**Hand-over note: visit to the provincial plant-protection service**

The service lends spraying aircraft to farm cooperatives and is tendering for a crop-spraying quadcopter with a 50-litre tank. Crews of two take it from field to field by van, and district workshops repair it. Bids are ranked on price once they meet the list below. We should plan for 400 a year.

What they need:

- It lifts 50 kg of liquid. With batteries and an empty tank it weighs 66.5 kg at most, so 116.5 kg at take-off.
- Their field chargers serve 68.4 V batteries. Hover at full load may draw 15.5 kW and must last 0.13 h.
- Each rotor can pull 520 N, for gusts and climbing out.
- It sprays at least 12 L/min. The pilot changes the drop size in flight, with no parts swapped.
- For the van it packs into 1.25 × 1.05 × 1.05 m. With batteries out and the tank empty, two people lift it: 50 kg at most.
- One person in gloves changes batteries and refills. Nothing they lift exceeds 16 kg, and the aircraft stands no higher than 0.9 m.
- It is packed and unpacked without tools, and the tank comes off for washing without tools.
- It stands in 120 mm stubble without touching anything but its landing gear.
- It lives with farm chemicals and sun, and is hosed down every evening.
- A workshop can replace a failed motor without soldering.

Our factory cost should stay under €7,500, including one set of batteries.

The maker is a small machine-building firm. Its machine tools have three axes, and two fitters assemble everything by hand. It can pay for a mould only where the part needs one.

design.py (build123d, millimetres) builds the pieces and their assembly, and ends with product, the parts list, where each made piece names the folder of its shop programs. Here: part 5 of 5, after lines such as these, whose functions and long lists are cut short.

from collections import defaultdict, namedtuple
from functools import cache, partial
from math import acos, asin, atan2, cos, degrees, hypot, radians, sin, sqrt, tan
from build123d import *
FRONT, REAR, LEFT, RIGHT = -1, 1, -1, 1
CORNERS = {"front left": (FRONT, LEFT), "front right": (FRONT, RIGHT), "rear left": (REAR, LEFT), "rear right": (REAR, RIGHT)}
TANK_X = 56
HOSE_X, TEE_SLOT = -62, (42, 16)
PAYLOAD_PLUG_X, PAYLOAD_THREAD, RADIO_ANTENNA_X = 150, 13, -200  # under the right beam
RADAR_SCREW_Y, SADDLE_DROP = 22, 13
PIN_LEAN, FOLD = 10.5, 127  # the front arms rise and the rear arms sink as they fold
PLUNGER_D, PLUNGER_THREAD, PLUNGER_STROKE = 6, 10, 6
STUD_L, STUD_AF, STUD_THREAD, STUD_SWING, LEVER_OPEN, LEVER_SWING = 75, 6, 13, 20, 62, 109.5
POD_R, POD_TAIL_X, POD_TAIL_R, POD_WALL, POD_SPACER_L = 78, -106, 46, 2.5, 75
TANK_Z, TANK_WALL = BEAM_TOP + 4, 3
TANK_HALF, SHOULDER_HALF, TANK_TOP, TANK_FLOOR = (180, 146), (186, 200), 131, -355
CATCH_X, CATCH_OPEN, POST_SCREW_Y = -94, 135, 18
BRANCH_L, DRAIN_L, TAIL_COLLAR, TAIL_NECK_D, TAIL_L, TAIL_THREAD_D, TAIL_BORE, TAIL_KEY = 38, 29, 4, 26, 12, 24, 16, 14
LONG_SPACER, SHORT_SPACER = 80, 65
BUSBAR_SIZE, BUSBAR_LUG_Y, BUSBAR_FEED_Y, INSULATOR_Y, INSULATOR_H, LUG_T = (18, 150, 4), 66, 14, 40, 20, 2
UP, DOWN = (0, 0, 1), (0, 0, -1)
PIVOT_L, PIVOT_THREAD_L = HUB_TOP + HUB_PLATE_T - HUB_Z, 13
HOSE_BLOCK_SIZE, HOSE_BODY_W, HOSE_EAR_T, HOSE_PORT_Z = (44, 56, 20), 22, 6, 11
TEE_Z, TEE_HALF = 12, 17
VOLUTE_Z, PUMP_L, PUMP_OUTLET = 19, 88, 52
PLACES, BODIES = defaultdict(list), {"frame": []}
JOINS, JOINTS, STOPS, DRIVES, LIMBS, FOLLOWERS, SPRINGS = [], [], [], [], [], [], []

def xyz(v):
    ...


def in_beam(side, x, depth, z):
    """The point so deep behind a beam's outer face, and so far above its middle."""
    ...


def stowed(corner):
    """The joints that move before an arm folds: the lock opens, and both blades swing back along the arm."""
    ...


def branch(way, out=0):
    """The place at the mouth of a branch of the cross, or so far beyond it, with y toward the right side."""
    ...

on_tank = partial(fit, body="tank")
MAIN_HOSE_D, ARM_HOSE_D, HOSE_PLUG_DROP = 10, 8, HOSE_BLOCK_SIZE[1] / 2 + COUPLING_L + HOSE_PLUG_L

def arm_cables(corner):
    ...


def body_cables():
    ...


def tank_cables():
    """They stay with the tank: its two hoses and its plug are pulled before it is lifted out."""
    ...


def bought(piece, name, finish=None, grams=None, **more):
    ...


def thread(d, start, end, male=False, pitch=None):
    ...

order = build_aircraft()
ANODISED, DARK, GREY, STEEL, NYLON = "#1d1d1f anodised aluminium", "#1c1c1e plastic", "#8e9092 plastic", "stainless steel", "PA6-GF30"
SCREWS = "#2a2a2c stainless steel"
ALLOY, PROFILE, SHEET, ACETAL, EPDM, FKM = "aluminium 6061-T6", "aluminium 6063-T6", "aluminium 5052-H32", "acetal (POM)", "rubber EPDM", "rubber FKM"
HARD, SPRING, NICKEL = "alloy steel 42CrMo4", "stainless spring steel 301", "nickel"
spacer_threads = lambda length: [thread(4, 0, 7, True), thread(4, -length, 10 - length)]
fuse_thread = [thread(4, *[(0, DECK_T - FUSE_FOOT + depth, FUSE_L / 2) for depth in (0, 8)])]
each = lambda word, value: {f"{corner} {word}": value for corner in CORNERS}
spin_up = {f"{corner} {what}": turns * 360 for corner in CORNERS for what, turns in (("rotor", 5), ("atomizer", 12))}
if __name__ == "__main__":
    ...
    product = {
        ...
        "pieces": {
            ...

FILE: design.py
            **bought("Insulator", "busbar insulator M4 x 20", "red plastic", 8, threads=[thread(4, 0, 6.6), thread(4, INSULATOR_H, INSULATOR_H - 6.6)]),
            **bought("Flight controller", "agricultural flight controller 12 V 3 W with PWM outputs and two CAN ports, one isolated", ANODISED, 90),
            **bought("Radio receiver", "2.4 GHz control and video receiver 12 V 2 W", DARK, 40),
            **bought("Satellite receiver", "dual-antenna RTK satellite receiver with heading 12 V 1 W", DARK, 40),
            **bought("Damping pad", "self-adhesive damping foam pad 38 x 48 x 3", "black rubber", 1, material="foam"),
            **bought("Antenna", "helical satellite antenna with M6 stud", DARK, 22, threads=[thread(6, 0, -4, True)]),
            **bought("Radio antenna", "2.4 GHz antenna with M6 stud", DARK, 22, threads=[thread(6, 0, -4, True)]),
            **bought("Camera", "sealed FPV camera 12 V 1 W", DARK, 40),
            **bought("Radar", "ground-following radar 12 V 2 W", DARK, 120, threads=[thread(4, (0, y, 0), (0, y, -10)) for y in (-RADAR_SCREW_Y, RADAR_SCREW_Y)]),
            **bought("Payload plug", "keyed IP68 panel socket SP13 with its cable plug, 7 pins, 125 V 5 A", DARK, 25, threads=[thread(PAYLOAD_THREAD, 0, -6, True)]),
            **bought("Power plug", "sealed 8 mm bullet plug and socket, 150 A, keyed by pole", DARK, 18),
            **bought("Signal plug", "sealed keyed in-line plug and socket, 4 pins", DARK, 6),
            **bought("Atomizer plug", "sealed keyed in-line plug and socket, 2 + 2 pins, 125 V 15 A", DARK, 8),
            **bought("Nose fuse", "sealed fuse holder on an M4 foot, with fuse 2 A 125 V DC", DARK, 10, threads=fuse_thread),
            **bought("Tail fuse", "sealed fuse holder on an M4 foot, with fuse 40 A 100 V DC, 10 x 38", DARK, 27, threads=fuse_thread),
            **bought("Grommet", "cable grommet 6 x 10 x 2", "black rubber", 1, material=EPDM),
            **bought("Pod spacer", "hexagon spacer M4 x 75", "aluminium", 8, threads=spacer_threads(POD_SPACER_L)),
            **bought("Long spacer", "hexagon spacer M4 x 80", "aluminium", 9, threads=spacer_threads(LONG_SPACER)),
            **bought("Short spacer", "hexagon spacer M4 x 65", "aluminium", 7, threads=spacer_threads(SHORT_SPACER)),
            **bought("Board standoff", "STANDOFF M3x8"),
            **bought("Clinch nut", "CLINCH M3"),
            **bought("Cover insert", "INSERT M4x8"),
            **bought("Lid pin", "centre-grooved pin ISO 8742 4 x 20", STEEL, 2, material="stainless steel 304"),
            **bought("Catch washer", "ISO7089 M4", STEEL),
            **bought("Catch spring", "light wave washer 6.4 x 10, 15 N at 0.6", STEEL, 0.1, material=SPRING, flexible=True),
            **bought("Drag washer", "flat rubber washer 19.5 x 27 x 1.5", "black rubber", 1, material=EPDM),
            **bought("Set screw", "ISO4026 M4x8", SCREWS),
            **bought("Blade bolt", "shoulder screw ISO 7379 10 x 30, M8, class 12.9", "blackened steel", 30, material=HARD, threads=[thread(8, -PIVOT_L, -PIVOT_L - PIVOT_THREAD_L, True)]),
            **bought("Port seal", "flat seal 16 x 23.5 x 2", "black rubber", 1, material=FKM),
            **bought("Drain gasket", "flat seal 24 x 35 x 2", "black rubber", 2, material=FKM),
            **bought("Ring terminal", "insulated ring terminal M4", "tin", 1, material="copper"),
            **bought("Edge trim", "rubber edge trim for a 4 mm wall", "black rubber", 4, material=EPDM),
            **bought("Slot trim", "rubber edge trim for a 5 mm wall", "black rubber", 2, material=EPDM),
            **bought("Nose seal", "self-adhesive closed-cell EPDM strip 4 x 10", "black rubber", 6, material="foam"),
            **bought("Tail seal", "self-adhesive closed-cell EPDM strip 4 x 10", "black rubber", 6, material="foam"),
            **bought("Key sleeve", "nylon spacer 4.3 x 14 x 8", DARK, 1, material="PA6"),
            **bought("Blade nut washer", "ISO7089 M8", STEEL),
            **bought("Cable tie", "cable tie 3.6 x 140", DARK, 1, material="PA6", flexible=True),
            **bought("Crossbeam screw", "ISO4762 M5x14", SCREWS),
            **bought("Partition screw", "ISO4762 M5x14", SCREWS),
            **bought("Fork screw", "ISO4762 M6x16", SCREWS),
            **bought("Guide screw", "ISO7380 M4x8", SCREWS),
            **bought("Latch screw", "ISO7380 M4x30", SCREWS),
            **bought("Hose block screw", "ISO7380 M4x12", SCREWS),
            **bought("Socket screw", "ISO4762 M4x16", SCREWS),
            **bought("Tee screw", "ISO4762 M4x16", SCREWS),
            **bought("Leg bolt", "ISO7380 M5x40", SCREWS),
            **bought("Leg screw", "ISO4762 M6x16", SCREWS),
            **bought("Crossbar bolt", "ISO4762 M4x30", SCREWS),
            **bought("Radar screw", "ISO7380 M4x30", SCREWS),
            **bought("Bracket screw", "ISO7380 M3x8", SCREWS),
            **bought("Camera bolt", "ISO4762 M4x35", SCREWS),
            **bought("Insulator screw", "ISO7380 M4x8", SCREWS),
            **bought("Lug bolt", "ISO7380 M6x16", SCREWS),
            **bought("Busbar screw", "ISO7380 M4x10", SCREWS),
            **bought("Board screw", "ISO7380 M3x6", SCREWS),
            **bought("Nose deck screw", "ISO7380 M4x6", SCREWS),
            **bought("Tail deck screw", "ISO7380 M4x12", SCREWS),
            **bought("Cover screw", "ISO7380 M4x10", SCREWS),
            **bought("Tube screw", "ISO7380 M5x6", SCREWS),
            **bought("Safety screw", "ISO4762 M4x12", SCREWS),
            **bought("Key screw", "ISO4762 M4x12", SCREWS),
            **bought("Clamp screw", "ISO4762 M5x16", SCREWS),
            **bought("Motor screw", "ISO4762 M5x16", SCREWS),
            **bought("Controller screw", "ISO4762 M4x35", SCREWS),
            **bought("Stalk screw", "ISO4762 M3x12", SCREWS),
            **bought("Atomizer screw", "ISO4762 M3x6", SCREWS),
            **bought("Guard screw", "ISO7380 M3x8", SCREWS),
            **bought("Shell screw", "ISO7380 M4x10", SCREWS),
            **bought("Hub screw", "ISO7380 M5x50", SCREWS),
            **bought("Meter screw", "ISO4762 M4x16", SCREWS),
            **bought("Post screw", "ISO7380 M4x16", SCREWS),
            **bought("Catch screw", "ISO7380 M4x16", SCREWS),
            **bought("Handle screw", "ISO7380 M4x12", SCREWS),
            **bought("Crossbar nut", "ISO10511 M4", STEEL),
            **bought("Camera nut", "ISO10511 M4", STEEL),
            **bought("Lug nut", "ISO7040 M6", STEEL),
            **bought("Stalk nut", "ISO10511 M3", STEEL),
            **bought("Disc nut", "ISO7040 M6", STEEL),
            **bought("Blade nut", "ISO7040 M8", STEEL),
        },
        "bodies": BODIES,
        "joins": JOINS,
        "joints": JOINTS,
        "limbs": LIMBS,
        "followers": FOLLOWERS,
        "springs": SPRINGS,
        "stops": STOPS,
        "drives": DRIVES,
        "tools": [{"on": "Tank-1", "at": [TANK_X, 0, TANK_Z - 110], "payload_kg": 50}],
        "balances": True,
        "carries": [{"on": ["Tank-1"], "newtons": 490}],
        # Rails
        #   68.4 V main: two packs, each through its own switch and socket to a pair of busbars, paralleled by a 9 mm tie in each beam; 230 A in hover, 600 A peak.
        #   68.4 V spray: tail busbars through a 40 A fuse to the power board, there through a 10 A fuse for each atomizer and 3 A for the pumps.
        #   12 V 1 A flight: nose busbars through a 2 A fuse to the signal board's converter, for flight controller and receivers alone; the power board's converter backs it up through a diode.
        #   12 V 1 A outside: the power board's converter, with a resettable fuse for each camera, sensor pair, the radar and the tank. 5 V 0.1 A: the signal board's regulator.
        # Loads
        #   Rotor motors: three phase leads from the 200 A speed controller behind each; this takes two 7 mm leads from the nearer busbars, and from the nearer board a PWM line of its own, with CAN as its second source.
        #   Atomizers: own drivers; supply and spray CAN in one cable of 4 x 0.75 mm2 from the power board, through beam, arm and stalk. Spray CAN has the flight controller's isolated port.
        #   Pumps and float switch: own drivers, wired to the flow meter, whose one cable ends in the payload plug and goes on to the power board.
        #   Arm sensors, which see the shut levers, and cameras: the nearer board. Radar and flight controller: the signal board.
        #   Antennas: the two on the beams feed the satellite receiver, which gives the heading; the one under the right beam feeds the radio receiver. Both receivers go to the flight controller.
        #   There are no brakes, encoders or stop button: the transmitter stops the motors, and each pack's switch cuts its supply.
        "cables": [*[cable for corner in CORNERS for cable in arm_cables(corner)], *body_cables(), *tank_cables()],
        "order": order,
        "show": [
            {"move": {"catch": CATCH_OPEN}, "seconds": 0.2},
            {"move": {"lid": 100}, "seconds": 0.5},
            {"move": {"lid": 0}, "seconds": 0.4},
            {"move": {"catch": 0}, "seconds": 0.2},
            {"move": {**spin_up, "front pump": 3600, "rear pump": 3600}, "seconds": 3, "steady": True},
            {"move": each("safety pin", PLUNGER_STROKE), "seconds": 0.2},
            {"move": {joint: angle for corner in CORNERS for joint, angle in stowed(corner).items() if "lever" in joint or "blade" in joint}, "seconds": 0.6},
            {"move": each("stud", STUD_SWING), "seconds": 0.2},
            {"move": {"rear left fold": FOLD, "rear right fold": FOLD}, "seconds": 0.8},
            {"move": {"front left fold": FOLD, "front right fold": FOLD}, "seconds": 0.8},
            {"move": each("stow pin", PLUNGER_STROKE), "seconds": 0.2},
        ],
        "spec": {
            "grams": 66500,
            "size": [None, None, 790],
            "volts": 68.4,
            "watts": 15500,
            "run_hours": 0.13,
            "loads": [{"on": f"Blade hub-{k + 1}", "newtons": 520, "way": UP} for k in range(len(CORNERS))],
            "flows": [
                *[{"of": "water", "bar": 0.1, "in": [TANK_X + 5, 0, TANK_Z + TANK_FLOOR + 10], "out": xyz((branch((end, 0, 0), TAIL_L) * Pos(0, PUMP_OUTLET - 3, VOLUTE_Z)).position), "bore": 5} for end in (FRONT, REAR)],
                *[{"of": "water", "bar": 1, "in": xyz(in_beam(side, HOSE_X, -HOSE_PORT_Z, 3 - HOSE_PLUG_DROP)), "out": xyz(in_beam(side, HOSE_X + TEE_HALF - 2, TEE_Z, 0)), "bore": 5} for side in (LEFT, RIGHT)],
            ],
        },
    }
